Landscapers and small builders keep telling us the same thing: the soil and rubble is in the back garden, the container is in the street, and the only way through is a narrow gate. I'd like a self-loading tracked mini dumper for them. One person fills it from a heap with its own shovel, drives it out and empties it over the side of the container. He walks behind it or rides on it, so allow for a 100 kg driver. It runs on petrol and works in mud, rain and dust.

Here's what it has to do. It carries 500 kg, and the skip holds at least 180 litres. The shovel takes about 80 kg a scoop, right down at ground level. The machine goes through a 950 mm gate and weighs no more than 550 kg, because it travels on a light trailer. The skip has to empty over an 800 mm container side and tip at least 70 degrees, or wet soil stays in it. I want 100 mm under the belly and at least 6 km/h when he rides. If he lets go, it stops. Anyone working under a raised skip needs something solid holding it up, not just oil.

We'd sell about 400 a year at a middle price: not the cheapest, but hire firms must be able to afford it and mend it. We're an ordinary builder of small site machines. We cut, fold, bend, machine, weld and paint steel, and we can buy castings, forgings, pressings, mouldings and galvanising nearby. The usual dealers supply engines, transmissions, hydraulics and running gear.

**Design reasoning**

## What the gate, the heap and the container ask

- **Carrying:** 500 kg is 4,900 N in the skip, lifted and tipped.
- **Scooping:** 80 kg is 800 N in the bucket, about 1 m from the shovel's pivot.
- **Pushing into the heap:** the tracks slip at about 0.8 × 995 kg × 9.81 = 7.8 kN. The bucket must survive that on every scoop.
- **Riding:** 1,000 N on a step behind the chassis.

## Getting the lip over 800 mm

At 80 degrees of tip the skip's lip hangs 220 mm below its hinge. The hinge must therefore reach at least 1,020 mm, although the load should travel low.

| Choice | Taken | Weighed against it | Why that loses |
|---|---|---|---|
| Height | lift, then tip | fixed hinge at 1,020 mm | the lowered hinge is at 721 mm, so the load would always ride 300 mm higher on tracks only 700 mm wide overall |
| Lift | scissor | parallel swinging arms of 840 mm | the skip would shift 840 × (cos 6.5° − cos 36.1°) = 156 mm; backward it loses the container, forward it loads the front roller |
| Shovel's pivot | on the skip | on the chassis | the raised bucket is 424 mm over the rim; 400 mm of lift leaves 24 mm, and the tipping skip then swings into it |
| Drive | belt and gearbox | two hydraulic motors | at 160 bar the slip pull needs about 100 cm³ each, or 48 l/min at 6 km/h; the work pump gives 11.5 |

## Spending the 950 mm

The skip is 650 mm wide outside its walls. On each side come a bracket, the shovel cylinder and the arm. The outermost points are the grease nipples on the cylinder pins, 413 mm from the centreline, so the machine is 826 mm wide.

The tracks are 180 mm wide, have 40 links and stand at 520 mm centres. Each runs on four rollers, with a raised idler and sprocket. The belly plate's underside is at 115 mm.

## Lift and tip

The scissor arms are 840 mm between pins, in 19.05 mm S355. From 6.5 to 36 degrees they rise 840 × (sin 36.1° − sin 6.5°) = 400 mm. The front ends stay pinned; rollers below and acetal blocks above run in channels.

Lift and tip each have a bought cylinder of the same size, 50/28 × 222 mm.

- **Lift:** the worst point is the bottom. The cylinder has a 355 mm lever against the load's 835, so 4,900 × 835/355 = 11.5 kN, or 59 bar. With the lifted frames I estimate 80 bar; the relief valve opens at 160.
- **Tip:** the lever is 231 mm at the start. 4,900 N × 344 mm / 231 mm = 7.3 kN, or 37 bar. The lever shrinks to 68 mm at full tip.

The skip's nose slopes up at 37 degrees, so 80 degrees of tip leaves it falling at 43. That is why I go beyond the 70 asked.

Both frames land on steel rests with 2 mm of stroke left. The piston then bottoms before its pull can strain them much. For service, a steel pin drops into a chassis socket behind the scissor's lower cross bar and blocks its way back. As drawn it is too weak: 500 kg and the cylinder's pull press 27 kN on it 14 mm above the socket, and 27,000 × 14 / 374 mm³ = 1,010 MPa, where 42CrMo4 yields at 900 at most. Pin and socket must be thicker.

That pin doesn't hold a tipped skip. At full tip a U-shaped steel sleeve goes over the tip cylinder's rod, between the barrel and the rod's eye, and a clevis pin with a spring cotter keeps it there. The cylinder's own pull is 21.6 kN at 160 bar. The sleeve's end is hollowed to fit the eye and bears on 2 × 3.175 × 21 = 133 mm², which makes 162 MPa in S355. Its 5 mm of play on a 68 mm lever lets the skip sink about 4 degrees. It travels on a bracket on the right lower rail, held by the same clevis pin.

## A shovel that survives the heap

Two 40/20 × 180 mm cylinders turn 104 mm cranks through 115 degrees. Their shortest lever is 54 mm: 800 N × 1.02 m / 54 mm = 15 kN for the pair, or 60 bar before the shovel's own weight.

Lowered, the cutting edge is 12 mm above the ground and the floor's front 9 mm, and the cranks lie on solid stops. The 7.8 kN push goes through the bucket's sides, arms, hubs and stops instead of the shovel's cylinders, though the tip cylinder must then pull to keep the skip from tipping. The sides are therefore 4.76 mm S355, while the shell is 3.04 mm S235. Each arm's 68 × 12.7 mm section sees 3,900 N × 719 mm / 9,790 mm³ = 286 MPa of its 355, so fatigue and a push on one corner must be worked out before release.

## Drive that stops on release

A 7.4 kW engine drives a bought gearbox, with steering clutches and brake, through a V-belt that lies slack. Holding the dead-man lever frees the brake and pulls 20 mm of cable. About 12 mm swings a pulley into the belt; the rest stretches a spring, so belt wear changes the grip little. On release a return spring draws the pulley back and the brake closes.

Top gear gives 3,600 × 50/78.5 / 7.5 = 306 rpm at the sprocket. At 420 mm a turn that is 7.7 km/h, a little less since the belt runs inside the pulley rims.

## Making 400 a year

Laser cutting, folding and jig welding need no dies or patterns to pay off.

| Pieces | Material | Process | What it asks of the shape |
|---|---|---|---|
| Chassis sides, scissor and shovel arms, brackets | S355 plate, 6.35 to 19.05 | laser; pivot holes drilled or reamed | flat profiles |
| Frames, beams, ties, tip cylinder's sleeve | S355 channel and tube | saw, drill, weld | stock sections, square cuts; one end of the sleeve hollowed with a hole saw |
| Skip's shell and sides | S355 sheet, 3.04 | laser, fold, weld | one gauge, 4 mm inside radius |
| Bucket shell; sides | S235, 3.04; S355, 4.76 | laser, fold, weld | 4 and 9 mm inside radii |
| Cutting edge, sprockets | 450 HB wear steel | laser, preheat, weld; edge ground | plain plate |
| Belt guard, tank, console | S235 | laser or saw, fold, weld | room for the torch |
| Handlebars, guard hoop | S235 tube | bend | radius of two diameters |
| Wheels; axles, pulleys, runners | S355; C45 | turn | bearing seats turned to size |
| Pins | 42CrMo4 | turn, drill grease ways, zinc | shoulders that set the end play |
| Slide blocks | acetal | saw, drill | constant section |

Weldments are powder coated before bearings or bushes go in.

**Bought:** engine, gearbox, pump, valve, cylinders, tracks, belt, bearings, bushes, hoses, hand controls and fasteners.

## Order of assembly

1. Weld and coat the chassis, frames, skip, arms, bucket, tank and platform.
2. Run the scissor into its channels; add the lift cylinder and upper frame.
3. Hinge on the skip; pin the tip cylinder; add brackets, arms, shovel cylinders and bucket.
4. Fit the engine, its plate and the clutch arm; lift the gearbox in from below; add belt, coupling, guard with pump, and belly plate.
5. Fit the wheels, lever the tracks on and tension them.
6. Add handlebars, oil tank, valve, controls, hoses, platform, lock pin and sleeve. Fill, bleed, grease and load-test.

## Check against the brief

| Target | Verdict |
|---|---|
| Carry 500 kg | cylinder pressures have room; frames to be tested under load |
| 180 litres | met for soil, which slopes from the side walls' rim down to the open nose: 0.323 m² × 0.644 m = about 208 litres; level with the nose it is only about 130 |
| 80 kg scoop at ground level | edge at 12 mm and 60 bar; full to its sides' edges the bucket holds 0.079 m² × 0.59 m = 47 litres, so 80 kg takes soil of 1.7 t/m³; fill and digging strength to be tested |
| 950 mm gate | met: 826 mm |
| 550 kg | to be weighed: I estimate about 495 |
| 800 mm container side | met: lowest lip point at 900 mm |
| Tip 70 degrees | met: 80; with 500 kg stuck it stands by the sum below, to be proved in a tilt test |
| 100 mm clearance | met: 115 mm |
| 6 km/h | met by calculation: about 7.5 |
| 100 kg driver | step and its hinge to be tested at 1,000 N |
| Stops on release | to be tested |
| Mud, rain and dust | bearings sealed, belt drive shut in; to be tested |
| Hire firms can mend it | to be tried; the cutting edge is welded on |
| Solid support for service | not met yet: the raised scissor needs a stronger lock pin; the sleeve on the tip cylinder's rod holds the fully tipped skip by the sum above, both to be tested under load; a skip tipped only partway must be propped or lowered first |
| Middle price | not costed; to be priced before release |

**Weak spots that stay open**

- **A load that sticks.** At full tip its middle is about 200 mm ahead of the front roller. On tracks of 36 links it would be 320 mm, and without the driver aboard I estimate the machine would stand with 500 kg stuck only to about 70 degrees, and with 380 kg at 80. That is why the tracks have 40 links, although they turn less easily. So 500 × 200 = 100,000 kg mm of load stands against about 380 × 320 + 495 × 120 = 181,000, less some 6,000 because wheels and tracks lie further forward too: 175,000, to be proved in a tilt test. Until then, stop at 65 degrees if nothing has moved. Tip on level ground.
- **Short overhang.** The tipped lip's end is only 60 mm ahead of the chassis, so the driver must pull up close to the container. The buyer must say whether his containers allow that.
- **Shovel on the skip.** It must be raised before tipping, or the bucket is driven into the ground or the tracks. An interlock is needed and isn't in the model yet.
- **Climbing empty.** With a driver on the step and the shovel up, it may rear at 12 to 16 degrees. Take steeper slopes on foot or backward. Weight must move forward unless that limit suits the buyer, who is still to be asked. If it rears, the step lands and folds up until its 44 mm deep ribs lie flat. Its hinge is 150 mm up and 497 mm behind the rear roller, so that takes asin((150 − 44)/497) = 12 degrees. Even a centre of gravity 900 mm up then lies only 900 × sin 12° = 187 mm behind the roller, well ahead of the hinge; a tilt test has to show that the hinge bears the machine. On ramps steeper than 12 degrees the folded step's ribs scrape, and from 14 the chassis's tail; both must sit higher for trailer ramps.
- **Small oil tank.** It holds about 3 litres, so oil temperature needs watching in the load test. If it gets too hot, a cooler must be added.

design.py (build123d, millimetres) builds the pieces and their assembly, and ends with product, the parts list, where each made piece names the folder of its shop programs. Its other words: bodies: what moves as one, the first standing still; joins: how the copies of a body hold; joints: a tree, each at 0 in the pose drawn; stops: copies that meet at the end of a range; loops: pins that close a linkage; couples: gears, screws, belts and cables; springs: their two ends; cables: drawn only; order: each copy with the way it comes from, and how far; show: about six seconds of the product at work; along: threaded on before the wire is fixed; bends: pressed aside as the other moves; digs: goes into the ground; in_place: wound, tied or threaded where it sits; carries: the load of its use; yearly: how many are made in a year; spec: the ratings, loads, sizes and flows of such a product. Part 1 of 4:

FILE: design.py
"""Tracked mini dumper with scissor lift and self-loading shovel. x: to the driver's right, y: forward, z: up."""
from collections import ChainMap
from math import asin, atan2, cos, degrees, dist, pi, radians, sin, tan

from build123d import *


T3, T6, T10, T13, T19 = 3.04, 6.35, 9.53, 12.7, 19.05  # stock plate
SIDES = (1, -1)  # right, left


def polar(start, length, angle):
    return start[0] + length * cos(radians(angle)), start[1] + length * sin(radians(angle))


def local(origin, angle, u, v):
    return polar(polar(origin, u, angle), v, angle + 90)


def bearing_to(a, b):
    return degrees(atan2(b[1] - a[1], b[0] - a[0]))


# Tracks; places in the side view are (y, z)
TRACK_X, TRACK_W, LINKS, PITCH, BAND, LUG, HORN = 260, 180, 40, 60, 18, 15, 20
WHEEL_R, WHEEL_W, WAIST_R, WAIST_W, TEETH = 55, 100, 33, 50, 7
PITCH_R = TEETH * PITCH / (2 * pi)
ROLLERS = [(-128 + 253 * i, WHEEL_R + BAND + LUG) for i in range(4)]
SPROCKET, IDLER = (-212, 190), (733, 190)
WHEELS = [*ROLLERS, IDLER]
AXLE_L, SEAT_D, SEAT_W, SEAL_W = 108, 47, 14, 7  # bearing 6204 behind a shaft seal to DIN 3760
CLIP_GROOVE, CLIP_ROOM = (19, 1.3), 2  # circlip 20 x 1.2 to DIN 471, and its room between bearing and seal
SEAT_FIT, AXLE_FIT, BUSH_FIT, SLIP_FIT = 0.02, 0.01, 0.07, 0.04  # N7 seats, k6 axles, bushes oversize as sold, keyed shafts
KEYWAY_FIT = 0.1  # the pulleys' keyways are a free fit on the shafts' keys
SLIDE_IN = 0.4  # play on each side of what is slid into a welded, coated gap
PLATE_GAP = AXLE_L + 2 * SLIDE_IN
PLATE_X = TRACK_X + PLATE_GAP / 2  # inner face of the outer track plate
IDLER_BACK, IDLER_FORWARD = 42, 15  # back far enough for the horns to pass over the idler
FORK_Y, TENSION_L, HUB_X, HUB_L, HUB_D, CROSS_BOLT, SHAFT_D = 600, 330, 208, 62, 44, 22, 25
SHAFT_KEY, HUB_KEYWAY = 8, 15.8  # DIN 6885 key 8 x 7
EYES = [(-60, 130), (462, 112)]

# Chassis; box sections are (width, height, wall)
CHASSIS_X, CHASSIS_TOP, CHASSIS_REAR = 150, 380, -560
REAR_BEAM, FRONT_BEAM, BEARER = (152.4, 50.8, 4.76), (101.6, 50.8, 4.76), (38.1, 38.1, 3.175)
REAR_BEAM_Y, FRONT_BEAM_Y, BEAM_Z = -9, 367, IDLER[1]
BEAM_BOTTOM, BEAM_TOP = BEAM_Z - REAR_BEAM[1] / 2, BEAM_Z + REAR_BEAM[1] / 2
BEARER_Z, FRONT_BEARER_Y, BEARER_L = CHASSIS_TOP - BEARER[1] / 2, 700, 504
REAR_BEARER = (*BEARER[:2], 6.35)
DECK, HOSE_HOLE, HOSE_HOLE_D = CHASSIS_TOP + T10, (-120, 312), 88
WING_X = 288  # the deck's edge under the stays
DECK_RIB, GUSSET_Y = 55, -455
HOOP_D, HOOP_X, HOOP_R = 31.75, 235, 63.5
HOOP_KNEE, HOOP_REAR = (-430, CHASSIS_TOP - HOOP_D / 2), (CHASSIS_REAR - 12, 235)
WALL_Y, BELLY_Z, BELLY_BOLT_X, WALL_BOLT_Z, BEAM_BOLT_Y = -534, 118, 100, 190, -62  # the plates that shut the belt drive in

# Drive
CRANK, CRANK_D, CRANK_KEY, CRANK_L = (-400, DECK + 133), 25.4, 6.35, 74
INPUT, INPUT_D, INPUT_KEY = (-303, 266), 17, 5
BELT_X, BELT_W, BELT_H, GROOVE_ANGLE = 81, 17, 11, 34  # B section; the groove of ISO 4183 for pulleys to 190
ENGINE_PULLEY_R, GEARBOX_PULLEY_R, RIM_W, PULLEY_HUB = 50, 78.5, 24, 16
TOP_GEAR = 7.5
ENGINE_FACE, SILENCER_Z, GUARD_X, FUEL_SEAM = 40, 672, 160, (-48, -435, DECK + 324)
GUARD_IN = ENGINE_FACE + T13
GUARD_L = GUARD_X - T10 - GUARD_IN
ENGINE_PILOT, SPACER_D, SPACER_BORE, SPIGOT_D, SPIGOT_L, SPIGOT_SEAT = 80, 15.875, 9.525, 12.7, 4, 4.5  # these centre the pump on the crankshaft
COUPLING_D, COUPLING_HUB, SPIDER = 53.6, 20.8, 13  # jaw coupling L090
KEEPER_W, KEEPER_GAP, KEEPER_ANGLES = 20, 3, (10, 200)
FACE_BOLTS = [polar(CRANK, 127 / 2, 45 + 90 * i) for i in range(4)]  # SAE J609 flange
PUMP_BOLT, PUMP_PILOT, PUMP_SHAFT = 82.55 / 2, 50.8, 12.7  # SAE AA two-bolt flange
FOOT_XS, FOOT_SPAN, FOOT_H, ENGINE_BACK, ENGINE_FORWARD = (-92, -12), 195, 24, 16, 4  # the engine slides in slots to suit the belt
ENGINE_BOLTS = [(x, CRANK[0] + s * FOOT_SPAN / 2) for x in FOOT_XS for s in (-1, 1)]
GUARD = [(-507, DECK + 3), (-507, 628), (-285, 628), (-235, 480), (-235, DECK + 3)]
GUARD_BOLTS, COVER_SCREWS = [(-488, 420), (-268, 420), (-465, 602), (-305, 602)], (437, 607)
GEARBOX_BOLTS = [(-330, 165), (-160, 225)]
CLUTCH_PIVOT, CLUTCH_ANGLE, CLUTCH_TIGHT, CLUTCH_R, CLUTCH_X, CABLE_STOP_Y = (-450, 175), 84.5, 7.5, 50, 141, -208
CLUTCH_CABLE, SPRING_ARM, CLUTCH_PULLEY = [polar(CLUTCH_PIVOT, r, CLUTCH_ANGLE) for r in (90, -36, 205)]
SPRING_POST, SPRING_X, STUD_D, STUD_L, CLUTCH_ROOT, CLUTCH_TIP = polar(SPRING_ARM, 96, 0), 124, 9.525, 32, 32, 18
CLUTCH_TAPER = degrees(asin((CLUTCH_ROOT - CLUTCH_TIP) / dist(CLUTCH_PIVOT, CLUTCH_PULLEY)))
CLUTCH_STOP = local(CLUTCH_PIVOT, CLUTCH_ANGLE - CLUTCH_TAPER, 50, CLUTCH_ROOT + STUD_D / 2)
CABLE_SPRING_L, DEADMAN_SWING = 68, 39
SELECTOR_X, SELECTOR_Y, SELECTOR_Z, GEAR_ROD, GEAR_SWING = -105, -460, 290, 12.7, 14
RANGE, RANGE_FROM, RANGE_X, RANGE_SHAFT, RANGE_ROD, RANGE_SWING = (-498, 258), 70, 180, 19.05, 9.525, 8
RANGE_KNEE, RANGE_TIP = (RANGE[0], 300), (-473, 440)
GEAR_KNEE, GEAR_ANGLE, GEAR_REACH = (-565, 448), 134, 150
KNOB_THREAD, KNOB_PITCH = 40, 1.27  # 1/2-20 UNF
STEER_ARM, STEER_REACH = (45, -185, 290), 60

# Scissor lift
RAIL = (28.575, 57.15, 4.76)  # channel: flange, web, wall. Its root radius, which the chamfers of runner and block clear, is left out
CROSS, TIE = (38.1, 57.15, 6.35), (50.8, 50.8, 6.35)
LOW_X, LOW_REAR, LOW_FRONT, TOP_X, TOP_REAR, TOP_FRONT, TOP_MID = 201, -55, 900, 200, -85, 885, 220
ARM_L, ARM_ANGLE, ARM_LOWEST, INNER_W, OUTER_W = 840, 27, 6.5, 56, 50
INNER_X, OUTER_X, LUG_X = 141, 180, 161  # inner faces
FOOT = (810, CHASSIS_TOP + RAIL[1] / 2)
MIDDLE, SLIDER = polar(FOOT, ARM_L / 2, 180 - ARM_ANGLE), polar(FOOT, ARM_L, 180 - ARM_ANGLE)
HEAD, RUNNER = (FOOT[0], SLIDER[1]), (SLIDER[0], FOOT[1])
HANG = 60  # the upper rail's middle above the pins
TOP_Z = HEAD[1] + HANG
RAIL_TOP, TOP_TOP = FOOT[1] + RAIL[1] / 2, TOP_Z + RAIL[1] / 2
DROP = ARM_L * (sin(radians(ARM_ANGLE)) - sin(radians(ARM_LOWEST)))
TIES, RUNNER_D, RUNNER_W, RUNNER_BAR, RUNNER_HOLE, RUNNER_BORE, ROOT_CHAMFER = (300, 742), 46.5, 23, 22.225, 22.5, 25.4, 3.5  # the front tie leaves room for the tip ram's hose end
POST_D, POST_X, POST_Y, REST_Y = 25.4, 140, 876, 25
SOCKET_D, SOCKET_BORE, SOCKET_L, STOW_Y, LOCK_HEAD = 22.225, 16.225, 62, 242, (22, 22)
LOCK = (100, FOOT[1] - 14)  # the top of the socket that takes the lock pin behind the raised scissor's runner bar
BLOCK, BLOCK_STUD = (24, 80, RUNNER_D), 24
PIN_D, PIN_HOLE, BUSH_D, BUSH_L, BOSS_D, HEAD_AF, HEAD_H = 20, 16.5, 23, 15, 44, 28.575, 8
CLEVIS_H, CLEVIS_W, RAM_CLOSED, RAM_STROKE = 32, 72.9, 368, 222  # the rams close 2 mm after the frames rest, before their pull can strain them
LIFT_BASE = (FRONT_BEAM_Y + 18, BEAM_TOP + CLEVIS_H)
SLEEVE_L, SLEEVE_EDGE, SLEEVE_PIN, SLEEVE_ROD = RAM_STROKE + 10, -19.4, -8.6, 11.4  # its length, and the x of its open edge, its pin and the ram's rod
SLEEVE_OUT, SLEEVE_Y = 25.4, 420  # its stowed place beside the right lower rail


def lift_eye(angle):
    return local(FOOT, 180 - angle, TIES[1], TIE[1] / 2 + CLEVIS_H)


# Skip
SKIP_X, SKIP_HEEL, FLOOR_ANGLE, RIM_Z, RIM = 325, (0, 922), 8, 1368, 25
SKIP_KNEE = polar(SKIP_HEEL, 697, FLOOR_ANGLE)
SKIP_NOSE, GUARD_TOP = polar(SKIP_KNEE, 346, 37), polar((0, RIM_Z), 160, 125)
HINGE, RIB_X, TIP_BASE, TIP_U, TIP_BEAM = (724, 1007), 189.5, (724, 754), 380, (63.5, 38.1, 4.76)
RIB_TAIL = 10  # the ribs run on to the heel, and land on the rests
TIP_EYE = local(SKIP_HEEL, FLOOR_ANGLE, TIP_U, -TIP_BEAM[1] - CLEVIS_H)

# Shovel
PIVOT, CRANK_PIN, RAM_BASE = (528, 1081), (620, 1032), (120, 1003)
BRACKET_BOLTS = [(45, 1040), (45, 980), (296, 1052), (540, 1040), (485, 1104)]
ANGLE, ANGLE_L, ANGLE_Y = (57.15, 76.2, 6.35), 88, 66
BRACKET_X, CRANK_GAP, CRANK_R, CHEEK_R, COLLAR = SKIP_X + T13, 20.5, 21, 44, 7
SHOVEL_RAM_X = BRACKET_X + (ANGLE[0] - ANGLE[2]) / 2
SHOVEL_X, CHEEK_X = SHOVEL_RAM_X + CRANK_GAP / 2, SHOVEL_RAM_X - CRANK_GAP / 2 - T6  # inner faces of the arm and of its crank's second cheek
SHOVEL_SWING, SHOVEL_CLOSED, SHOVEL_STROKE, ELBOW_DROP, ELBOW_REACH = 115, 322, 180, 30, 22
CRANK_LOW = polar(PIVOT, dist(PIVOT, CRANK_PIN), bearing_to(PIVOT, CRANK_PIN) - SHOVEL_SWING)
SHOVEL_W, KNEE_ANGLE, KNEE_R, FOREARM, STUB_D, SHOVEL_HUB_D, SHOVEL_HUB_L, SHOVEL_BORE, HUB_FLOAT = 68, 45, 100, 500, 30, 50, 46, 34, 0.3
KNEE = (PIVOT[0], 1635)
BUCKET_BOLTS, MOUNT, MOUNT_L = (395, 470), (69.85, 50.8, 6.35), 125
BUCKET_HOLES = [polar(KNEE, s, KNEE_ANGLE) for s in BUCKET_BOLTS]
BUCKET_X, BUCKET_HEEL = SHOVEL_X - MOUNT[0], (960, 2008)
BUCKET_BACK, BUCKET_FLOOR, BUCKET_ANGLE, CREASE, FLARE, EDGE_W, BEVEL, LAND = 305, 290, 69.5, 225, 22, 70, 25, 1
BUCKET_SIDE_T, CREASE_R = 4.76, 9

# Handlebars, tank and platform
BAR_D, BAR_X, BAR_Z, BAR_END, BAR_BEND, BAR_SLOPE, BAR_R = 25.4, 270, 985, -745, -470, 60, 50.8
BAR_FOOT, STAY_FOOT, STAY_TOP, STAY_D, FOOT_BOLT = (195, -240), -462, (-358, 718), 15.875, 31
BAR_IN = BAR_X - BAR_D / 2
STAY_X = BAR_IN + STAY_D / 2
GRIP_L, STEER_Y, DEADMAN_Y, LEVER_H, NIPPLE = 128, -602, -548, 38, 30
CABLE_H, GRIP_BORE, SWITCH_Y, BUTTON_H, BUTTON_TRAVEL = LEVER_H + NIPPLE, 24.6, -578, 34, 4
SPOOLS, VALVE_BOLTS, VALVE_PIVOT, VALVE_LEVER = (80, 115, 150), [(35, -45), (165, -45)], (34, 42), 125
TANK, TANK_Y, TANK_SEAM, TANK_LOW, TANK_HIGH, FLANGE = (101.6, 254, 3.175), -390, 813, 98, 58, 15
TANK_X, TANK_PORT, RETURN_PORT = BAR_IN - T10 - T13 - TANK[0] / 2, 85, (-88, 36)
TANK_BOLTS, GASKET, GASKET_FITTED, SOCKET_H, PORT_D, DRAIN_Z = [(-378, 762), (-305, 762)], 1.5, 1.25, 14, 16, 16
FLANGE_SCREWS = [(s * (TANK[0] / 2 + 8), 44 * i - 110) for s in SIDES for i in range(6)] + [(x, s * (TANK[1] / 2 + 8)) for s in SIDES for x in (-22, 22)]
STEP, STEP_FOLD, STEP_X, STEP_NEAR, STEP_FAR, STEP_BARS = (-625, 150), 75, 218, 47, 340, (105, 275)
STEP_WASHER, STOP_D, STOP_AT, STEP_BAR = 3, 19.05, 33, (25.4, 38.1, 1.9)
STEP_RIB_X = CHASSIS_X - STEP_WASHER - T6

# ISO 4017 and ISO 4032: across flats, head, nut. ISO 7043: the flange's diameter and thickness
HEXAGON = {5: (8, 3.5, 4.7), 6: (10, 4, 5.2), 8: (13, 5.3, 6.8), 10: (16, 6.4, 8.4), 12: (18, 7.5, 10.8), 16: (24, 10, 14.8), 20: (30, 12.5, 18)}
NUT_FLANGE = {12: (26, 1.8), 16: (34.5, 2.4)}
LOCK_WASHER = {5: (9, 5.4, 1.8), 8: (13.5, 8.7, 2.5), 10: (16.6, 10.7, 2.5)}  # DIN 25201 pairs, under screws with a short grip: diameter, bore, thickness
NIPPLE_TAP, COVER_TAP, RANGE_TAP = (6, 1, 8), (5, 0.8, 9, 12), (6, 1, 14, 18)  # diameter, pitch, threaded and drilled depth
UP = (Align.CENTER, Align.CENTER, Align.MIN)


# ---- Features that many pieces share

def outline(corners):
    """A face from corners (a, b) or (a, b, radius)."""
    with BuildSketch() as s:
        Polygon(*[c[:2] for c in corners], align=None)
        for a, b, r in [c for c in corners if len(c) == 3]:
            fillet(s.vertices().sort_by_distance((a, b, 0))[0], r)
    return s.sketch


def taut_line(circles):
    """A closed line drawn anticlockwise round circles (a, b, radius); a negative radius is a hollow."""
    pairs = list(zip(circles, [*circles[1:], circles[0]]))
    ways = [bearing_to(p, q) - degrees(asin((q[2] - p[2]) / dist(p[:2], q[:2]))) for p, q in pairs]
    with BuildLine() as line:
        for (p, q), way, onward in zip(pairs, ways, [*ways[1:], ways[0]]):
            run = Line(polar(p, p[2], way - 90), polar(q, q[2], way - 90))
            if q[2]:
                TangentArc(run @ 1, polar(q, q[2], onward - 90), tangent=run % 1)
    return line.wire()


def taut(*circles):
    return Face(taut_line(circles))


def folded(points, t, r):
    """The section of a folded sheet, which lies to the left of the points."""
    ways = [bearing_to(p, q) for p, q in zip(points, points[1:])]
    near, far = [points[0]], [polar(points[0], t, ways[0] + 90)]
    for p, a, b in zip(points[1:], ways, ways[1:]):
        turn = (b - a + 180) % 360 - 180
        near.append((*p, r + t * (turn > 0)))
        far.append((*polar(p, t / cos(radians(turn / 2)), a + 90 + turn / 2), r + t * (turn < 0)))
    return outline([*near, points[-1], polar(points[-1], t, ways[-1] + 90), *far[::-1]])


def plate(face, t, holes=(), plane=Plane.YZ):
    """The face with holes (a, b, diameter), t thick about its plane."""
    with BuildPart() as p:
        with BuildSketch(plane.offset(-t / 2)):
            add(face)
            for a, b, d in holes:
                with Locations((a, b)):
                    Circle(d / 2, mode=Mode.SUBTRACT)
        extrude(amount=t)
    return p.part


def rounded(w, h, r):
    with BuildSketch() as s:
        RectangleRounded(w, h, r)
    return s.sketch


def box_tube(section, length, plane=Plane.YZ, corner=1.5):
    w, h, wall = section
    return plate(rounded(w, h, corner * wall) - rounded(w - 2 * wall, h - 2 * wall, (corner - 1) * wall), length, plane=plane)


def turned(profile):
    """Corners (radius, z) revolved about z."""
    with BuildPart() as p:
        with BuildSketch(Plane.XZ):
            add(outline(profile))
        revolve(axis=Axis.Z)
    return p.part


def ring(d, bore, length):
    return turned([(bore / 2, 0), (d / 2, 0), (d / 2, length), (bore / 2, length)])


def bush(d, bore, length, c=0.5):
    r, b = d / 2, bore / 2
    return turned([(b, 0), (r - c, 0), (r, c), (r, length - c), (r - c, length), (b, length)])


def bent(path, r, d, wall=0):
    with BuildPart() as p:
        with BuildLine() as line:
            FilletPolyline(*path, radius=r)
        with BuildSketch(Plane(path[0], z_dir=Vector(path[1]) - Vector(path[0]))):
            Circle(d / 2)
            if wall:
                Circle(d / 2 - wall, mode=Mode.SUBTRACT)
        sweep(path=line.wire())
    return p.part


def block(x, y, z, r=0):
    """A block between limits, its edges rounded or, if small, broken."""
    with BuildPart() as p:
        with Locations((sum(x) / 2, sum(y) / 2, sum(z) / 2)):
            Box(x[1] - x[0], y[1] - y[0], z[1] - z[0])
        if r > 6:
            fillet(p.edges(), r)
        elif r:
            chamfer(p.edges(), r / 2)
    return p.part


def rod(start, end, d):
    way = Vector(end) - Vector(start)
    return Solid.make_cylinder(d / 2, way.length, Plane(start, z_dir=way))


def across(x0, x1, at, d):
    return rod((x0, *at), (x1, *at), d)


def hexagon(af, height):
    with BuildPart() as p:
        with BuildSketch():
            RegularPolygon(af / 2, 6, major_radius=False)
        extrude(amount=height)
    return p.part


def tapped_hole(d, pitch, threaded, drilled):
    """A blind hole from z = 0 down, with the drill's point."""
    core = (d - pitch) / 2
    return turned([(0, 0), (d / 2, 0), (d / 2, -threaded), (core, -threaded), (core, -drilled), (0, -drilled - 0.6 * core)])


# ---- Chassis and track frames

def make_chassis_side():
    y, z = SPROCKET
    face = outline([(CHASSIS_REAR, CHASSIS_TOP), (CHASSIS_REAR, 185), (STEP[0] - 22, STEP[1] + 22, 18), (STEP[0] - 22, STEP[1] - 22, 20),
                    (y - 29, 120), (y - 29, z + 29, 28), (y + 29, z + 29, 28), (y + 29, 120), (470, 120, 60), (790, 325), (790, CHASSIS_TOP - BEARER[1]),
                    (LOW_REAR, CHASSIS_TOP - BEARER[1]), (LOW_REAR, CHASSIS_TOP)])
    face -= Pos(*HOOP_REAR) * Circle(HOOP_D / 2 + 0.15)
    face += taut((LOCK[0] - 45, 335, 0), (LOCK[0] + 45, 335, 0), (LOCK[0], LOCK[1] - 24, 18))
    for at, (w, h, wall) in ((REAR_BEAM_Y, REAR_BEAM), (FRONT_BEAM_Y, FRONT_BEAM)):
        face -= Pos(at, BEAM_Z) * rounded(w + 0.3, h + 0.3, 1.5 * wall + 0.15)
    return plate(face, T6, [(*STEP, PIN_HOLE), (*CLUTCH_PIVOT, PIN_HOLE), (*RANGE, RANGE_SHAFT + 1.5), (*HOSE_HOLE, HOSE_HOLE_D), *[(*p, 11) for p in GEARBOX_BOLTS]])


def make_rear_beam():
    with BuildPart() as p:
        add(box_tube(REAR_BEAM, 2 * (PLATE_X - T10)))
        with Locations(*[(s * BELLY_BOLT_X, BEAM_BOLT_Y - REAR_BEAM_Y, -REAR_BEAM[1] / 2) for s in SIDES]):
            Cylinder(4, REAR_BEAM[1] / 2, align=UP, mode=Mode.SUBTRACT)
    return p.part


def make_front_beam():
    with BuildPart() as p:
        add(box_tube(FRONT_BEAM, 2 * PLATE_X))
        for s in SIDES:
            add(rod((s * TRACK_X, -60, 0), (s * TRACK_X, 60, 0), 20.5), mode=Mode.SUBTRACT)
    return p.part


def make_beam_cap():
    w, h = REAR_BEAM[0] / 2 + 7, REAR_BEAM[1] / 2 + 5
    return plate(outline([(-w, -h - 12), (w + 15, -h - 12), (w + 15, h, 8), (-w, h, 8)]), T10, [(y, 2, 10) for y in (-10, 55)])


def track_plate(top):
    """The slotted ear carries the idler's axle; the fork only pushes it forward."""
    back, front = IDLER[0] - IDLER_BACK, IDLER[0] + IDLER_FORWARD
    ear = taut((695, 125, 0), (front, IDLER[1], 18), (back, IDLER[1], 23), (640, 160, 0))
    face = outline([(-160, BEAM_BOTTOM, 6), (-160, 58, 20), (680, 58, 25), (716, BEAM_BOTTOM), *top]) + ear - Pos((back + front) / 2, IDLER[1]) * SlotCenterToCenter(front - back, 12.5)
    return plate(face, T6, [(*p, 12.5) for p in ROLLERS])


def make_inner_track_plate():
    return track_plate([])

def make_outer_track_plate():
    y0, y1 = (FRONT_BEAM_Y + s * (FRONT_BEAM[0] / 2 + 6) for s in (-1, 1))
    return track_plate([(y1, BEAM_BOTTOM, 4), (y1, BEAM_TOP + 7, 6), (y0, BEAM_TOP + 7, 6), (y0, BEAM_BOTTOM, 4)])


def make_lashing_eye():
    with BuildPart() as p:
        add(bent([(6, 0, 0), (6, 30, 0), (6, 0, -56), (6, -30, 0), (6, -1, 0)], 8, 7))
        add(block((0, 13), (-15, 15), (-8, 8)))
        fillet(p.edges().filter_by(Axis.Y).group_by(Axis.X)[-1], 5)
    return p.part


def make_front_bearer():
    return box_tube(BEARER, 2 * (LOW_X + RAIL[0] - 6))


END_BOLTS = [(s * 100, BEARER_Z) for s in SIDES]


def make_rear_bearer():
    with BuildPart() as p:
        add(box_tube(REAR_BEARER, BEARER_L))
        for x, _ in END_BOLTS:
            add(rod((x, -BEARER[0], 0), (x, 0, 0), 6), mode=Mode.SUBTRACT)
    return p.part


def make_end_plate():
    x, low = LOW_X + RAIL[0], BEARER_Z - 15
    half = [(x, RAIL_TOP, 3), (x, CHASSIS_TOP + 1, 3), (135, CHASSIS_TOP + 1, 4), (135, low, 6)]
    return plate(outline(half + [(-a, b, r) for a, b, r in half[::-1]]), T6, [(*p, 7) for p in END_BOLTS], Plane.XZ)


FEET = [(s * x, y) for x, y in (BAR_FOOT, (STAY_X, STAY_FOOT)) for s in SIDES]

FOOT_BOLTS = [(x, y + s * FOOT_BOLT) for x, y in FEET for s in SIDES]


def make_deck():
    rear, gate = CHASSIS_REAR - 10, 34
    half = [(CHASSIS_X + 22, rear, 10), (CHASSIS_X + 22, -510, 10), (WING_X, -510, 12), (WING_X, -414, 12), (222, -414, 10), (222, -190, 12)]
    right = [half[0], (RANGE_X - 8, -455, 7), (RANGE_X + 8, -455, 7), (RANGE_X + 8, -510, 4), *half[2:]]
    notch = [(SELECTOR_X - gate, rear), (SELECTOR_X - gate, -540, 5), (SELECTOR_X + gate, -540, 5), (SELECTOR_X + gate, rear)]
    with BuildSketch() as s:
        add(outline(right + [(-a, b, r) for a, b, r in half[::-1]] + notch))
        add(Pos(106, -376) * rounded(86, 228, 6), mode=Mode.SUBTRACT)  # for belt, clutch pulley and clutch arm
        with Locations(*[(x, y + (ENGINE_FORWARD - ENGINE_BACK) / 2) for x, y in ENGINE_BOLTS]):
            SlotCenterToCenter(ENGINE_BACK + ENGINE_FORWARD, 11, rotation=90, mode=Mode.SUBTRACT)
    return plate(s.sketch, T10, [(*p, 8) for p in FOOT_BOLTS], Plane.XY)


def make_nut_bar():
    return plate(rounded(28, FOOT_SPAN + 24, 6), T10, [(0, s * FOOT_SPAN / 2, 10) for s in SIDES], Plane.XY)


def make_rear_wall():
    face = outline([(s * CHASSIS_X, z) for s in SIDES for z in (BELLY_Z + 8, CHASSIS_TOP)[::s]])
    return plate(face, T6, [(SELECTOR_X, SELECTOR_Z, GEAR_ROD + 4), *[(s * BELLY_BOLT_X, WALL_BOLT_Z, 8) for s in SIDES]], Plane.XZ)


REAR_BOX_X, REAR_BOX = 112, (66, 32, 50)  # under the deck's overhang, behind the belt


def make_rear_box():
    w, depth, height = REAR_BOX
    return plate(folded([(-w / 2, 0), (-w / 2, -depth), (w / 2, -depth), (w / 2, 0)], T3, T3), height, plane=Plane.XY)


def make_belly_plate():
    section = [(BEAM_BOLT_Y + 18, BEAM_BOTTOM), (BEAM_BOLT_Y - 32, BEAM_BOTTOM), (-155, BELLY_Z), (WALL_Y, BELLY_Z), (WALL_Y, WALL_BOLT_Z + 16)]
    with BuildPart() as p:
        add(plate(folded(section, T3, 4), 2 * CHASSIS_X - 4))
        for x in (BELLY_BOLT_X, -BELLY_BOLT_X):
            add([rod((x, BEAM_BOLT_Y, BEAM_BOTTOM), (x, BEAM_BOLT_Y, BEAM_BOTTOM - T3), 10), rod((x, WALL_Y, WALL_BOLT_Z), (x, WALL_Y - T3, WALL_BOLT_Z), 10)], mode=Mode.SUBTRACT)
    return p.part


HOOP_PATH = [(s * HOOP_X, *p) for s in SIDES for p in [(LOW_REAR, HOOP_KNEE[1]), HOOP_KNEE, HOOP_REAR][::s]]


def make_guard_hoop():
    return bent(HOOP_PATH, HOOP_R, HOOP_D, 2.5)


FENDER_W, FENDER_ANGLE = HOOP_X - CHASSIS_X - T6, bearing_to(HOOP_REAR, HOOP_KNEE)


def make_deck_gusset():
    """It props the deck's wing under the stay, and straddles the guard hoop."""
    x, r = CHASSIS_X + T6, HOOP_D / 2
    into_bend = HOOP_KNEE[0] + HOOP_R * tan(radians(FENDER_ANGLE / 2)) - GUSSET_Y - T6 / 2
    seat = HOOP_KNEE[1] - HOOP_R + ((HOOP_R + r) ** 2 - into_bend ** 2) ** 0.5 - r - 0.2
    face = outline([(x, CHASSIS_TOP), (x, CHASSIS_TOP - 70), (HOOP_X - r - 8, seat), (HOOP_X + r + 8, seat), (WING_X, CHASSIS_TOP - 8), (WING_X, CHASSIS_TOP)])
    return plate(face - Pos(HOOP_X, seat) * Circle(r + 0.2), T6, plane=Plane.XZ)


def make_foot_gusset():
    """It props the deck's edge under the handlebar's foot."""
    x, tip = CHASSIS_X + T6, HOOP_X - HOOP_D / 2 - 3
    return plate(outline([(x, CHASSIS_TOP), (x, CHASSIS_TOP - 50), (x + 8, CHASSIS_TOP - 50), (tip, CHASSIS_TOP - 8), (tip, CHASSIS_TOP)]), T6, plane=Plane.XZ)


def make_fender():
    """The range lever swings in its notch; one blank serves both sides."""
    return plate(rounded(FENDER_W, 104, 3) - Pos(HOOP_X - FENDER_W / 2 - RANGE_X, 30) * rounded(16, 104, 7), T3, plane=Plane.XY)


def make_stop_bar():
    return ring(STOP_D, 0, 2 * CHASSIS_X)


def make_stud():
    return ring(STUD_D, 0, STUD_L)


def make_cable_stop():
    rib = CHASSIS_TOP - DECK_RIB
    return plate(outline([(66, 224, 5), (CHASSIS_X, 224), (CHASSIS_X, CHASSIS_TOP), (-CHASSIS_X, CHASSIS_TOP), (-CHASSIS_X, rib), (66, rib, 10)]), T6, [(SPRING_X, CLUTCH_CABLE[1], 10)], Plane.XZ)


def make_edge_trim():
    r = HOSE_HOLE_D / 2
    return turned([(r - 2, -2), (r + 5, -2), (r + 5, 0), (r, 0), (r, T6), (r + 5, T6), (r + 5, T6 + 2), (r - 2, T6 + 2)])


def make_spring_post():
    return turned([(0, 0), (STUD_D / 2, 0), (STUD_D / 2, -STUD_L - 4), (7.5, -STUD_L - 4), (7.5, -STUD_L - 7), (0, -STUD_L - 7)])


# ---- Running gear

TRACK_WHEELS = [SPROCKET, ROLLERS[0], ROLLERS[-1], IDLER]
PITCH_LINE = taut_line([(*p, PITCH_R) for p in TRACK_WHEELS])


def stations(shift):
    """A place on the track's pitch line for each link; its y points inward."""
    shares = [(i + shift) / LINKS for i in range(LINKS)]
    return [Location(PITCH_LINE @ u, degrees(atan2((PITCH_LINE % u).Y, (PITCH_LINE % u).X))) for u in shares]


def make_track():
    inner, outer, edge = PITCH_R - WHEEL_R, PITCH_R - WHEEL_R - BAND, TRACK_W / 2
    lug = outline([(-19, 0), (-11, outer - LUG), (11, outer - LUG), (19, 0)])
    horn = outline([(-14, 0), (14, 0), (5, inner + HORN), (-5, inner + HORN)])
    hole = outline([(-15, -30), (15, -30), (15, inner + 5), (-15, inner + 5)])
    with BuildPart() as p:
        add(plate(taut(*[(*c, WHEEL_R + BAND) for c in TRACK_WHEELS]) - taut(*[(*c, WHEEL_R) for c in TRACK_WHEELS]), TRACK_W))
        for face, shift, x, width, mode in [(lug, 0.25, 12, edge - 12, Mode.ADD), (lug, 0.75, -edge, edge - 12, Mode.ADD),
                                            (horn, 0.5, 9, 13, Mode.ADD), (horn, 0.5, -22, 13, Mode.ADD), (hole, 0, -8, 16, Mode.SUBTRACT)]:
            with BuildSketch(Plane.YZ.offset(x)):
                with Locations(*stations(shift)):
                    add(face)
            extrude(amount=width, mode=mode)
    return p.part


SEAT_Z = WHEEL_W / 2 - SEAL_W - CLIP_ROOM - SEAT_W
CLIP_Z = SEAT_Z + SEAT_W


def make_wheel():
    w, waist, seat = WHEEL_W / 2, WAIST_W / 2, (SEAT_D - SEAT_FIT) / 2
    half = [(20, SEAT_Z), (seat, SEAT_Z), (seat, w - 1), (seat + 0.5, w), (WHEEL_R - 2, w), (WHEEL_R, w - 2), (WHEEL_R, waist), (WAIST_R, waist)]
    return turned(half + [(r, -z) for r, z in half[::-1]])


def make_wheel_seal():
    return turned([(10, 2), (12, 0), (15, 0), (15, 5), (21, 5), (21, 0), (SEAT_D / 2, 0), (SEAT_D / 2, SEAL_W), (12, SEAL_W)])


def make_wheel_axle():
    """The circlips outside the bearings take the wheel's side thrust."""
    end, shoulder, r, (root, width) = AXLE_L / 2, SEAT_Z, (20 + AXLE_FIT) / 2, CLIP_GROOVE
    groove = [(r, CLIP_Z + width), (root / 2, CLIP_Z + width), (root / 2, CLIP_Z), (r, CLIP_Z)]
    half = [(6.25, end), (r - 0.8, end), (r, end - 2), *groove, (r, shoulder), (12.7, shoulder)]
    return turned(half + [(r, -z) for r, z in half[::-1]])


FORK_X, FORK_REACH, FORK_H, FORK_R = (PLATE_GAP + 3 * T6) / 2 + SLIDE_IN, IDLER[0] - FORK_Y, 50.8, 15.875
FORK_PATH = [(s * FORK_X, y, 0) for s in SIDES for y in (FORK_REACH + 22, T6 / 2)[::s]]


def make_idler_fork():
    with BuildPart() as p:
        with BuildLine() as line:
            FilletPolyline(*FORK_PATH, radius=FORK_R)
        with BuildSketch(Plane.XZ.offset(-FORK_PATH[0][1])), Locations((FORK_X, 0)):
            Rectangle(T6, FORK_H)
        sweep(path=line.wire())
        add(across(-AXLE_L, AXLE_L, (FORK_REACH, 0), 12.5), mode=Mode.SUBTRACT)
    return p.part


def make_sprocket():
    with BuildSketch() as s:
        Circle(WHEEL_R)
        with PolarLocations(0, TEETH):
            add(outline([(48, -13), (76, -5, 3), (76, 5, 3), (48, 13)]))
    return plate(s.sketch, T13, [(0, 0, HUB_D + 0.3)])


def sprocket_hub_blank(stock=0):
    return bush(HUB_D, SHAFT_D - stock, HUB_L, 1)


def make_sprocket_hub():
    """The key drives it; the cross bolt only keeps it on the shaft."""
    with BuildPart() as p:
        add(sprocket_hub_blank())
        add([rod((0, -HUB_D, CROSS_BOLT), (0, HUB_D, CROSS_BOLT), 10.5), block((0, HUB_KEYWAY), (-SHAFT_KEY / 2, SHAFT_KEY / 2), (0, HUB_L))], mode=Mode.SUBTRACT)
    return p.part


# ---- Engine, belt drive and gearbox

def keyed_shaft(ends, key_ends, at, d, w):
    half = (w - SLIP_FIT) / 2
    return across(*ends, at, d - SLIP_FIT) + block(key_ends, (at[0] - half, at[0] + half), (at[1], at[1] + d / 2 + 0.4 * w))


def make_engine():  # a bought unit, its castings
    y, z = CRANK
    with BuildPart() as p:
        add(block((-110, ENGINE_FACE), (-512, -290), (DECK + 45, 622), 32))
        add([block((-108, ENGINE_FACE - 1), (-515, -285), (DECK, DECK + FOOT_H), 4), block((-85, 30), (-492, -305), (DECK + 20, DECK + 60)), across(0, ENGINE_FACE + 4, CRANK, ENGINE_PILOT - SLIP_FIT)])
        add([block((x, x + 6), (-518, -500), (450, 595), 2) for x in (-70, -30, 10)])
        add([block((x, x + 25), (-480, -360), (615, FUEL_SEAM[2] - 64)) for x in (-100, 5)])
        with Locations(Pos(-35, y, z) * Rot(25, 0, 0)):  # the inclined cylinder with its fins and rocker cover
            add([rod((0, 80, 0), (0, 225, 0), 92), block((-45, 45), (222, 255), (-42, 42), 10)])
            add([block((-62, 62), (a, a + 4), (-58, 58)) for a in range(125, 220, 13)])
        add([rod((15, -495, 440), (15, -530, 468), 26), rod((-20, -240, 620), (-20, -240, SILENCER_Z), 32)])
        add([across(0, GUARD_IN, CRANK, CRANK_D + 0.1), *[across(ENGINE_FACE - 25, ENGINE_FACE, b, 8) for b in FACE_BOLTS],
             *[rod((*b, DECK), (*b, DECK + FOOT_H), 11) for b in ENGINE_BOLTS]], mode=Mode.SUBTRACT)
        with Locations(*[(*b, DECK + FOOT_H) for b in ENGINE_BOLTS]):  # the nooks over its feet
            Box(27, 46, 55, align=UP, mode=Mode.SUBTRACT)
    return p.part


def make_engine_shroud():
    with BuildPart() as p:
        with Locations(Pos(-110, *CRANK) * Rot(0, -90, 0)):
            add(turned([(0, 0), (126, 0), (126, 55, 22), (96, 55), (90, 98, 14), (0, 98)]))
            with Locations((0, 0, 80)), PolarLocations(93, 18):
                Box(14, 12, 22, mode=Mode.SUBTRACT)
        add([rod((-188, -455, 570), (-188, -520, 618), 16), block((-200, -176), (-532, -508), (580, 660), 11)])
        add(block((-172, -110), (-300, -175), (560, 770), 18))  # air cleaner
    return p.part


def make_fuel_tank():
    with BuildPart() as p:
        for height in (76, -64):
            with BuildSketch(Plane(FUEL_SEAM)):
                RectangleRounded(230, 222, 40)
            extrude(amount=height, taper=8)
        fillet(p.edges().group_by(Axis.Z)[-1] + p.edges().group_by(Axis.Z)[0], 18)
        add(plate(rounded(244, 236, 46), 4, plane=Plane(FUEL_SEAM)))
        with Locations((0, -478, FUEL_SEAM[2] + 76)):
            add(turned([(0, 0), (34, 0), (34, 18, 5), (0, 18)]))
            with PolarLocations(36, 10):
                Cylinder(5, 20, align=UP, mode=Mode.SUBTRACT)
    return p.part


def make_silencer():
    with BuildPart() as p:
        add([block((-90, 55), (-310, -175), (SILENCER_Z, 775), 14), rod((-20, -180, 735), (-20, -155, 735), 24)])
        add([block((x, x + 8), (-290, -195), (772, 780)) for x in range(-65, 40, 22)], mode=Mode.SUBTRACT)
    return p.part


def make_crankshaft():
    return keyed_shaft((0, ENGINE_FACE + CRANK_L), (GUARD_IN, ENGINE_FACE + CRANK_L), CRANK, CRANK_D, CRANK_KEY)


def pulley(r, bore, key):
    """A B-section V-pulley about z, with a keyway and a set screw in its hub."""
    w, depth, hub, keyway = RIM_W / 2, 14, bore / 2 + 12, key + KEYWAY_FIT
    root = BELT_W / 2 - depth * tan(radians(GROOVE_ANGLE / 2))
    with BuildPart() as p:
        add(turned([(bore / 2, -w - PULLEY_HUB), (hub, -w - PULLEY_HUB), (hub, -w), (r, -w), (r, -BELT_W / 2), (r - depth, -root),
                    (r - depth, root), (r, BELT_W / 2), (r, w), (bore / 2, w)]))
        add(block((0, bore / 2 + key / 2), (-keyway / 2, keyway / 2), (-w - PULLEY_HUB, w)), mode=Mode.SUBTRACT)
        add(rod((0, 0, -w - PULLEY_HUB / 2), (0, hub, -w - PULLEY_HUB / 2), 6), mode=Mode.SUBTRACT)
    return p.part


def make_engine_pulley():
    return pulley(ENGINE_PULLEY_R, CRANK_D, CRANK_KEY)


def make_gearbox_pulley():
    return pulley(GEARBOX_PULLEY_R, INPUT_D, INPUT_KEY)


def make_belt():
    """Its 28 mm of slack lie in the bow that the clutch pulley presses tight; pulley and engine slots take up 30 mm more."""
    bow = polar(CLUTCH_PIVOT, dist(CLUTCH_PIVOT, CLUTCH_PULLEY), CLUTCH_ANGLE - CLUTCH_TIGHT)
    path = taut_line([(*CRANK, ENGINE_PULLEY_R), (*bow, -CLUTCH_R), (*INPUT, GEARBOX_PULLEY_R)])
    root = BELT_W / 2 - BELT_H * tan(radians(GROOVE_ANGLE / 2))
    with BuildPart() as p:
        with BuildSketch(Plane(path @ 0, x_dir=(0, 0, 1), z_dir=path % 0)):
            add(outline([(-BELT_W / 2, 0), (BELT_W / 2, 0), (root, -BELT_H), (-root, -BELT_H)]))
        sweep(path=path, is_frenet=False)
    return Plane.YZ * p.part


KEEPER_L = INPUT[1] - GEARBOX_PULLEY_R - KEEPER_GAP - BELLY_Z


def make_belt_keeper():
    """One under the gearbox pulley and two beside the engine pulley: the slack belt can only rise out of the running groove."""
    return plate(Pos(0, KEEPER_L / 2) * rounded(KEEPER_W, KEEPER_L, 2), T6, plane=Plane.XZ)


def make_gearbox():
    """The bought transaxle's case, with its gears, high and low stage, steering clutches and brake inside."""
    with BuildPart() as p:
        add(plate(taut((*SPROCKET, 68), (-200, 250, 40), (INPUT[0], 290, 70), (-395, 310, 45), (-395, 170, 45)), 198).moved(Pos(-36)))
        add([block((-80, 62), (-240, -145), (230, STEER_ARM[2]), 4), block((-60, 50), (-518, -400), (225, 295), 10), across(-HUB_X + 2, HUB_X - 2, SPROCKET, 56)])
        add([across(SLIDE_IN - CHASSIS_X, CHASSIS_X - SLIDE_IN, b, 28) for b in GEARBOX_BOLTS])
        add([across(s * 125, s * (CHASSIS_X + 1), b, 10) for b in GEARBOX_BOLTS for s in SIDES], mode=Mode.SUBTRACT)
        add([across(s * 100, s * HUB_X, SPROCKET, SHAFT_D + 0.1) for s in SIDES], mode=Mode.SUBTRACT)
        add([rod((s * STEER_ARM[0], STEER_ARM[1], 250), (s * STEER_ARM[0], STEER_ARM[1], 300), 14.1) for s in (*SIDES, 0)], mode=Mode.SUBTRACT)
        add([across(20, 75, INPUT, INPUT_D + 0.1), across(RANGE_FROM - 60, RANGE_FROM, RANGE, 16.1), rod((SELECTOR_X, -400, SELECTOR_Z), (SELECTOR_X, -445, SELECTOR_Z), 16.1)], mode=Mode.SUBTRACT)
    return p.part


def make_input_shaft():
    end = BELT_X + RIM_W / 2 + PULLEY_HUB
    return keyed_shaft((20, end), (BELT_X - RIM_W / 2, end), INPUT, INPUT_D, INPUT_KEY)


def make_output_shaft():
    half = (SHAFT_KEY - SLIP_FIT) / 2
    with BuildPart() as p:
        add([rod((0, 0, 100 - HUB_X), (0, 0, HUB_L), SHAFT_D - SLIP_FIT), block((0, HUB_KEYWAY - 0.3), (-half, half), (3, HUB_L - 3))])
        add(rod((0, -HUB_D, CROSS_BOLT), (0, HUB_D, CROSS_BOLT), 10.5), mode=Mode.SUBTRACT)
    return p.part


def make_gearbox_arm():
    return rod((0, 0, -40), (0, 0, 8), 14) + plate(taut((0, 0, 12), (0, STEER_REACH, 7)), 6, plane=Plane.XY.offset(5))


def make_selector():
    with BuildPart() as p:
        add([rod((0, 60, 0), (0, 0, 0), 16), block((-14, 14), (-30, 18), (-14, 14))])
        add([rod((0, 0, 0), (0, -30, 0), GEAR_ROD + 0.1), rod((0, -15, -14), (0, -15, 0), 5.1), rod((0, -15, 0), (0, -15, 14), 5)], mode=Mode.SUBTRACT)
    return p.part


GEAR_TIP = polar(GEAR_KNEE, GEAR_REACH, GEAR_ANGLE)
GEAR_PATH = [(0, SELECTOR_Y, SELECTOR_Z), (0, -560, SELECTOR_Z), (0, *GEAR_KNEE), (0, *GEAR_TIP)]


def make_gear_lever():
    return bent(GEAR_PATH, 25.4, GEAR_ROD) - Pos(0, SELECTOR_Y - 15, SELECTOR_Z) * Cylinder(5.1 / 2, 2 * GEAR_ROD)


def make_gear_knob():
    return turned([(GEAR_ROD / 2, 0), (GEAR_ROD / 2, -KNOB_THREAD), (12, -KNOB_THREAD), (21, 26, 12), (0, 32), (0, 0)])


RANGE_L = RANGE_X - RANGE_FROM + 18
RANGE_PATH = [(0, RANGE[0], RANGE[1] - 12), (0, *RANGE_KNEE), (0, *RANGE_TIP)]


def range_shaft_blank():
    r = RANGE_SHAFT / 2
    return turned([(0, 0), (GEAR_ROD / 2 - 0.5, 0), (GEAR_ROD / 2, 0.5), (GEAR_ROD / 2, 34), (r, 34), (r, RANGE_L - 1), (r - 1, RANGE_L), (0, RANGE_L)])


def make_range_shaft():
    with BuildPart() as p:
        add(range_shaft_blank())
        add([across(-20, 20, (0, 15), 5.1), across(-20, 20, (0, RANGE_X - RANGE_FROM), 9.6), Pos(0, 0, RANGE_L) * tapped_hole(*RANGE_TAP)], mode=Mode.SUBTRACT)
    return p.part

def make_range_lever():
    return bent(RANGE_PATH, 25.4, RANGE_ROD)


def make_range_cap():
    bore = RANGE_ROD / 2 - 0.2
    return turned([(bore, 0), (bore, -32), (7, -32), (8, 4, 4), (0, 4), (0, 0)])


def make_clutch_arm():
    """The dead-man's lever pulls its pulley into the slack belt through the cable spring; the spring on its tail draws it back to its stop."""
    face = taut((*CLUTCH_PIVOT, CLUTCH_ROOT), (*CLUTCH_PULLEY, CLUTCH_TIP), (*CLUTCH_PIVOT, CLUTCH_ROOT), (*SPRING_ARM, CLUTCH_TIP))
    return plate(face, T13, [(*CLUTCH_PIVOT, BOSS_D + 0.3), (*CLUTCH_PULLEY, 15.3), *[(*p, STUD_D + 0.3) for p in (SPRING_ARM, CLUTCH_CABLE)]])


CLUTCH_AXLE_L = CLUTCH_X - T13 / 2 - BELT_X - 5.5


def make_clutch_axle():
    end, r = CLUTCH_AXLE_L + 11, (15 + AXLE_FIT) / 2
    groove = [(r, end), (7.15, end), (7.15, end + 1.1), (r, end + 1.1)]  # circlip DIN 471
    return turned([(0, -T13), (7.5, -T13), (7.5, 0), (10, 0), (10, CLUTCH_AXLE_L), (r, CLUTCH_AXLE_L), *groove, (r, end + 3), (r - 0.5, end + 3.5), (0, end + 3.5)])


def make_circlip():
    return ring(18.7, 14.3, 1) - block((0, 10), (-1, 1), (0, 1))


def make_clutch_pulley():
    seat, rim = (35 - SEAT_FIT) / 2, CLUTCH_R - 4  # bearing 6202
    half = [(CLUTCH_R + 4, 14), (CLUTCH_R + 4, 12), (CLUTCH_R, 10.5)]
    return turned([(15, -7.5), (rim, -7.5), (rim, -14), *[(r, -z) for r, z in half], *half[::-1], (rim, 14), (rim, 5.5), (seat + 0.5, 5.5), (seat, 4.5), (seat, -5.5), (15, -5.5)])


SPRING_L = dist(SPRING_ARM, SPRING_POST) - STUD_D


def make_clutch_spring():
    return ring(18, 13, SPRING_L)

def make_cable_spring():
    """The lever pulls 20 mm of cable: 12 swing the pulley into the belt, and the rest stretch this spring to about 250 N."""
    return ring(21, 14, CABLE_SPRING_L)


CORE_EYE = polar(CLUTCH_CABLE, STUD_D / 2 + CABLE_SPRING_L, 0)


def make_cable_adjuster():
    return hexagon(14, 16) + rod((0, 0, 0), (0, 0, -40), 10) - [rod((0, 0, -40), (0, 0, 16), 2.6), rod((0, 0, -20), (0, 0, 16), 6.2)]


def make_cable_core():
    """The inner wire's free end, with the eye that the spring hooks into."""
    return rod((0, 0, 0), (0, 0, 22), 8) + rod((0, 0, 20), (0, 0, CABLE_STOP_Y - CORE_EYE[0]), 2.5) - across(-4, 4, (0, 5), 4)


def guard_wall(t, holes):
    return plate(outline([*GUARD[:2], *[(*p, 2 * T3) for p in GUARD[2:-1]], GUARD[-1]]), t, holes)


def engine_plate_blank(stock=0):
    return guard_wall(T13, [*[(*p, 8) for p in GUARD_BOLTS], (*CRANK, ENGINE_PILOT - stock), *[(*p, 9) for p in FACE_BOLTS]])


def guard_plate_blank(stock=0):
    return guard_wall(T10, [*[(*p, 9) for p in GUARD_BOLTS], (*CRANK, PUMP_PILOT - stock), *[(CRANK[0], CRANK[1] + s * PUMP_BOLT, 8) for s in SIDES]])


def seated(blank, face):
    """With seats for the spacers in the face at that x, and the cover's screws in its rear edge."""
    with BuildPart() as p:
        add(blank)
        add([across(face - SPIGOT_SEAT, face + SPIGOT_SEAT, b, SPIGOT_D) for b in GUARD_BOLTS], mode=Mode.SUBTRACT)
        add([Pos(0, GUARD[0][0], z) * Rot(90, 0, 0) * tapped_hole(*COVER_TAP) for z in COVER_SCREWS], mode=Mode.SUBTRACT)
    return p.part


def make_engine_plate():
    return seated(engine_plate_blank(), T13 / 2)


def make_guard_plate():
    return seated(guard_plate_blank(), -T10 / 2)


def make_guard_band():
    return plate(folded(GUARD[:0:-1], T3, T3), GUARD_L - 2)


COVER_HOLES = [(x, z) for x in (ENGINE_FACE + T13 / 2, GUARD_X - T10 / 2) for z in COVER_SCREWS]


def make_guard_cover():
    face = outline([(x, z, 2) for x, s in ((GUARD_X + 2, 1), (ENGINE_FACE, -1)) for _, z in GUARD[:2][::s]])
    return plate(face, T3, [(*p, 5.5) for p in COVER_HOLES], Plane.XZ)


def make_guard_spacer():
    w, r = GUARD_L / 2, (SPIGOT_D - SLIP_FIT) / 2
    half = [(SPACER_BORE / 2, w + SPIGOT_L), (r - 0.4, w + SPIGOT_L), (r, w + SPIGOT_L - 0.4), (r, w), (SPACER_D / 2, w)]
    return turned(half + [(r, -z) for r, z in half[::-1]])


def make_pump():
    with BuildPart() as p:
        add([plate(taut((0, -PUMP_BOLT, 11), (0, 0, 33), (0, PUMP_BOLT, 11), (0, 0, 33)), 10, [(0, s * PUMP_BOLT, 9) for s in SIDES]).moved(Pos(5)),
             block((9, 26), (-27, 27), (-27, 27), 4), block((24, 72), (-36, 36), (-33, 33), 6), block((70, 86), (-34, 34), (-31, 31), 4), across(-5, 0, (0, 0), PUMP_PILOT - SLIP_FIT)])
        add([across(84, 90, (y, z), 11) for y in (-20, 20) for z in (-20, 20)])
        add([rod((44, -60, 0), (44, 62, 0), 20), rod((44, -50, 0), (44, -50, 48), 16)])
        add(across(-5, 30, (0, 0), PUMP_SHAFT + 0.1), mode=Mode.SUBTRACT)
    return p.part


def make_pump_shaft():
    return keyed_shaft((-27, 30), (-27, -8), (0, 0), PUMP_SHAFT, 3.18)


def make_coupling():
    """Two keyed hubs and the rubber spider between their jaws."""
    start = BELT_X + RIM_W / 2 + 1
    shafts = [make_crankshaft(), Pos(GUARD_X, *CRANK) * make_pump_shaft()]
    with BuildPart() as p:
        add([across(x, x + COUPLING_HUB, CRANK, COUPLING_D) for x in (start, start + COUPLING_HUB + SPIDER)])
        add(across(start + COUPLING_HUB, start + COUPLING_HUB + SPIDER, CRANK, COUPLING_D - 2))
        add(shafts, mode=Mode.SUBTRACT)
    return p.part


# ---- Scissor lift

def channel(length):
    """Along y from 0, its back at x = 0 and open toward +x."""
    w, h, t = RAIL
    face = outline([(0, -h / 2), (0, h / 2), (w, h / 2), (w, h / 2 - t), (t, h / 2 - t), (t, t - h / 2), (w, t - h / 2), (w, -h / 2)])
    return plate(face, length, plane=Plane.XZ.offset(-length / 2))


def make_lower_rail():
    return channel(LOW_FRONT - LOW_REAR)


def make_upper_rail():
    return channel(TOP_FRONT - CROSS[0] - TOP_REAR)


def make_lower_cross():
    return box_tube(CROSS, 2 * LOW_X)


def make_upper_cross():
    """It runs across the rails' ends from cheek to cheek, which take the tip ram's twist back to the hinge."""
    return box_tube(CROSS, 2 * TOP_X)


TOP_TIE = (*CROSS[:2], 3.175)


def make_upper_tie():
    return box_tube(TOP_TIE, 2 * (TOP_X - RAIL[0]))


def make_front_plate():
    return plate(rounded(2 * (LOW_X + RAIL[0]), RAIL[1], 3), T6, plane=Plane.XZ)


def make_foot_lug():
    y = LOW_FRONT - CROSS[0] - FOOT[0]
    return plate(taut((0, 0, 24), (y, -22, 0), (y, 22, 0)), T10, [(0, 0, PIN_HOLE)])


def make_lift_post():
    return ring(POST_D, 0, TOP_Z - RAIL[1] / 2 - DROP - RAIL_TOP)


def make_prop_socket():
    return ring(SOCKET_D, SOCKET_BORE, SOCKET_L)


def make_lock_pin():
    """It is stowed on the right rail. For service it goes into the socket in the chassis, and the runner bar comes to rest against its head."""
    r, (head, high) = SOCKET_BORE / 2 - 0.3, LOCK_HEAD
    return turned([(0, high), (head / 2 - 2, high), (head / 2, high - 2), (head / 2, 0), (r, 0), (r, -83), (r - 2, -85), (0, -85)])


def make_tip_sleeve():
    """For service it goes over the tip ram's extended rod, between the barrel and the rod's eye, to which one end is hollowed."""
    w, h, _ = TOP_TIE
    eye = SLEEVE_L / 2 + 17.5
    with BuildPart() as p:
        add(box_tube(TOP_TIE, SLEEVE_L, Plane.ZX))
        add([block((-h, SLEEVE_EDGE), (-SLEEVE_L, SLEEVE_L), (-w, w)), rod((SLEEVE_PIN, 0, -w), (SLEEVE_PIN, 0, w), 8.5), rod((SLEEVE_ROD, eye, -w), (SLEEVE_ROD, eye, w), 41)], mode=Mode.SUBTRACT)
    return p.part


def make_sleeve_bracket():
    return plate(outline([(0, -30), (40, -30, 8), (40, 30, 8), (0, 30)]), T10, [(SLEEVE_OUT + SLEEVE_PIN, 0, 9)], Plane.XY)


def make_sleeve_pin():
    """Its spring cotter is left out."""
    return turned([(0, 3), (7, 3), (7, 0), (4, 0), (4, -49), (3, -50), (0, -50)]) - across(-5, 5, (0, -44), 2)


def make_inner_arm():
    return plate(taut((0, 0, INNER_W / 2), (ARM_L, 0, INNER_W / 2)), T19, [(s, 0, BUSH_D) for s in (0, ARM_L / 2, ARM_L)])


def make_outer_arm():
    return plate(taut((0, 0, OUTER_W / 2), (ARM_L, 0, OUTER_W / 2)), T19, [(0, 0, RUNNER_HOLE), (ARM_L / 2, 0, PIN_HOLE), (ARM_L, 0, BUSH_D)])
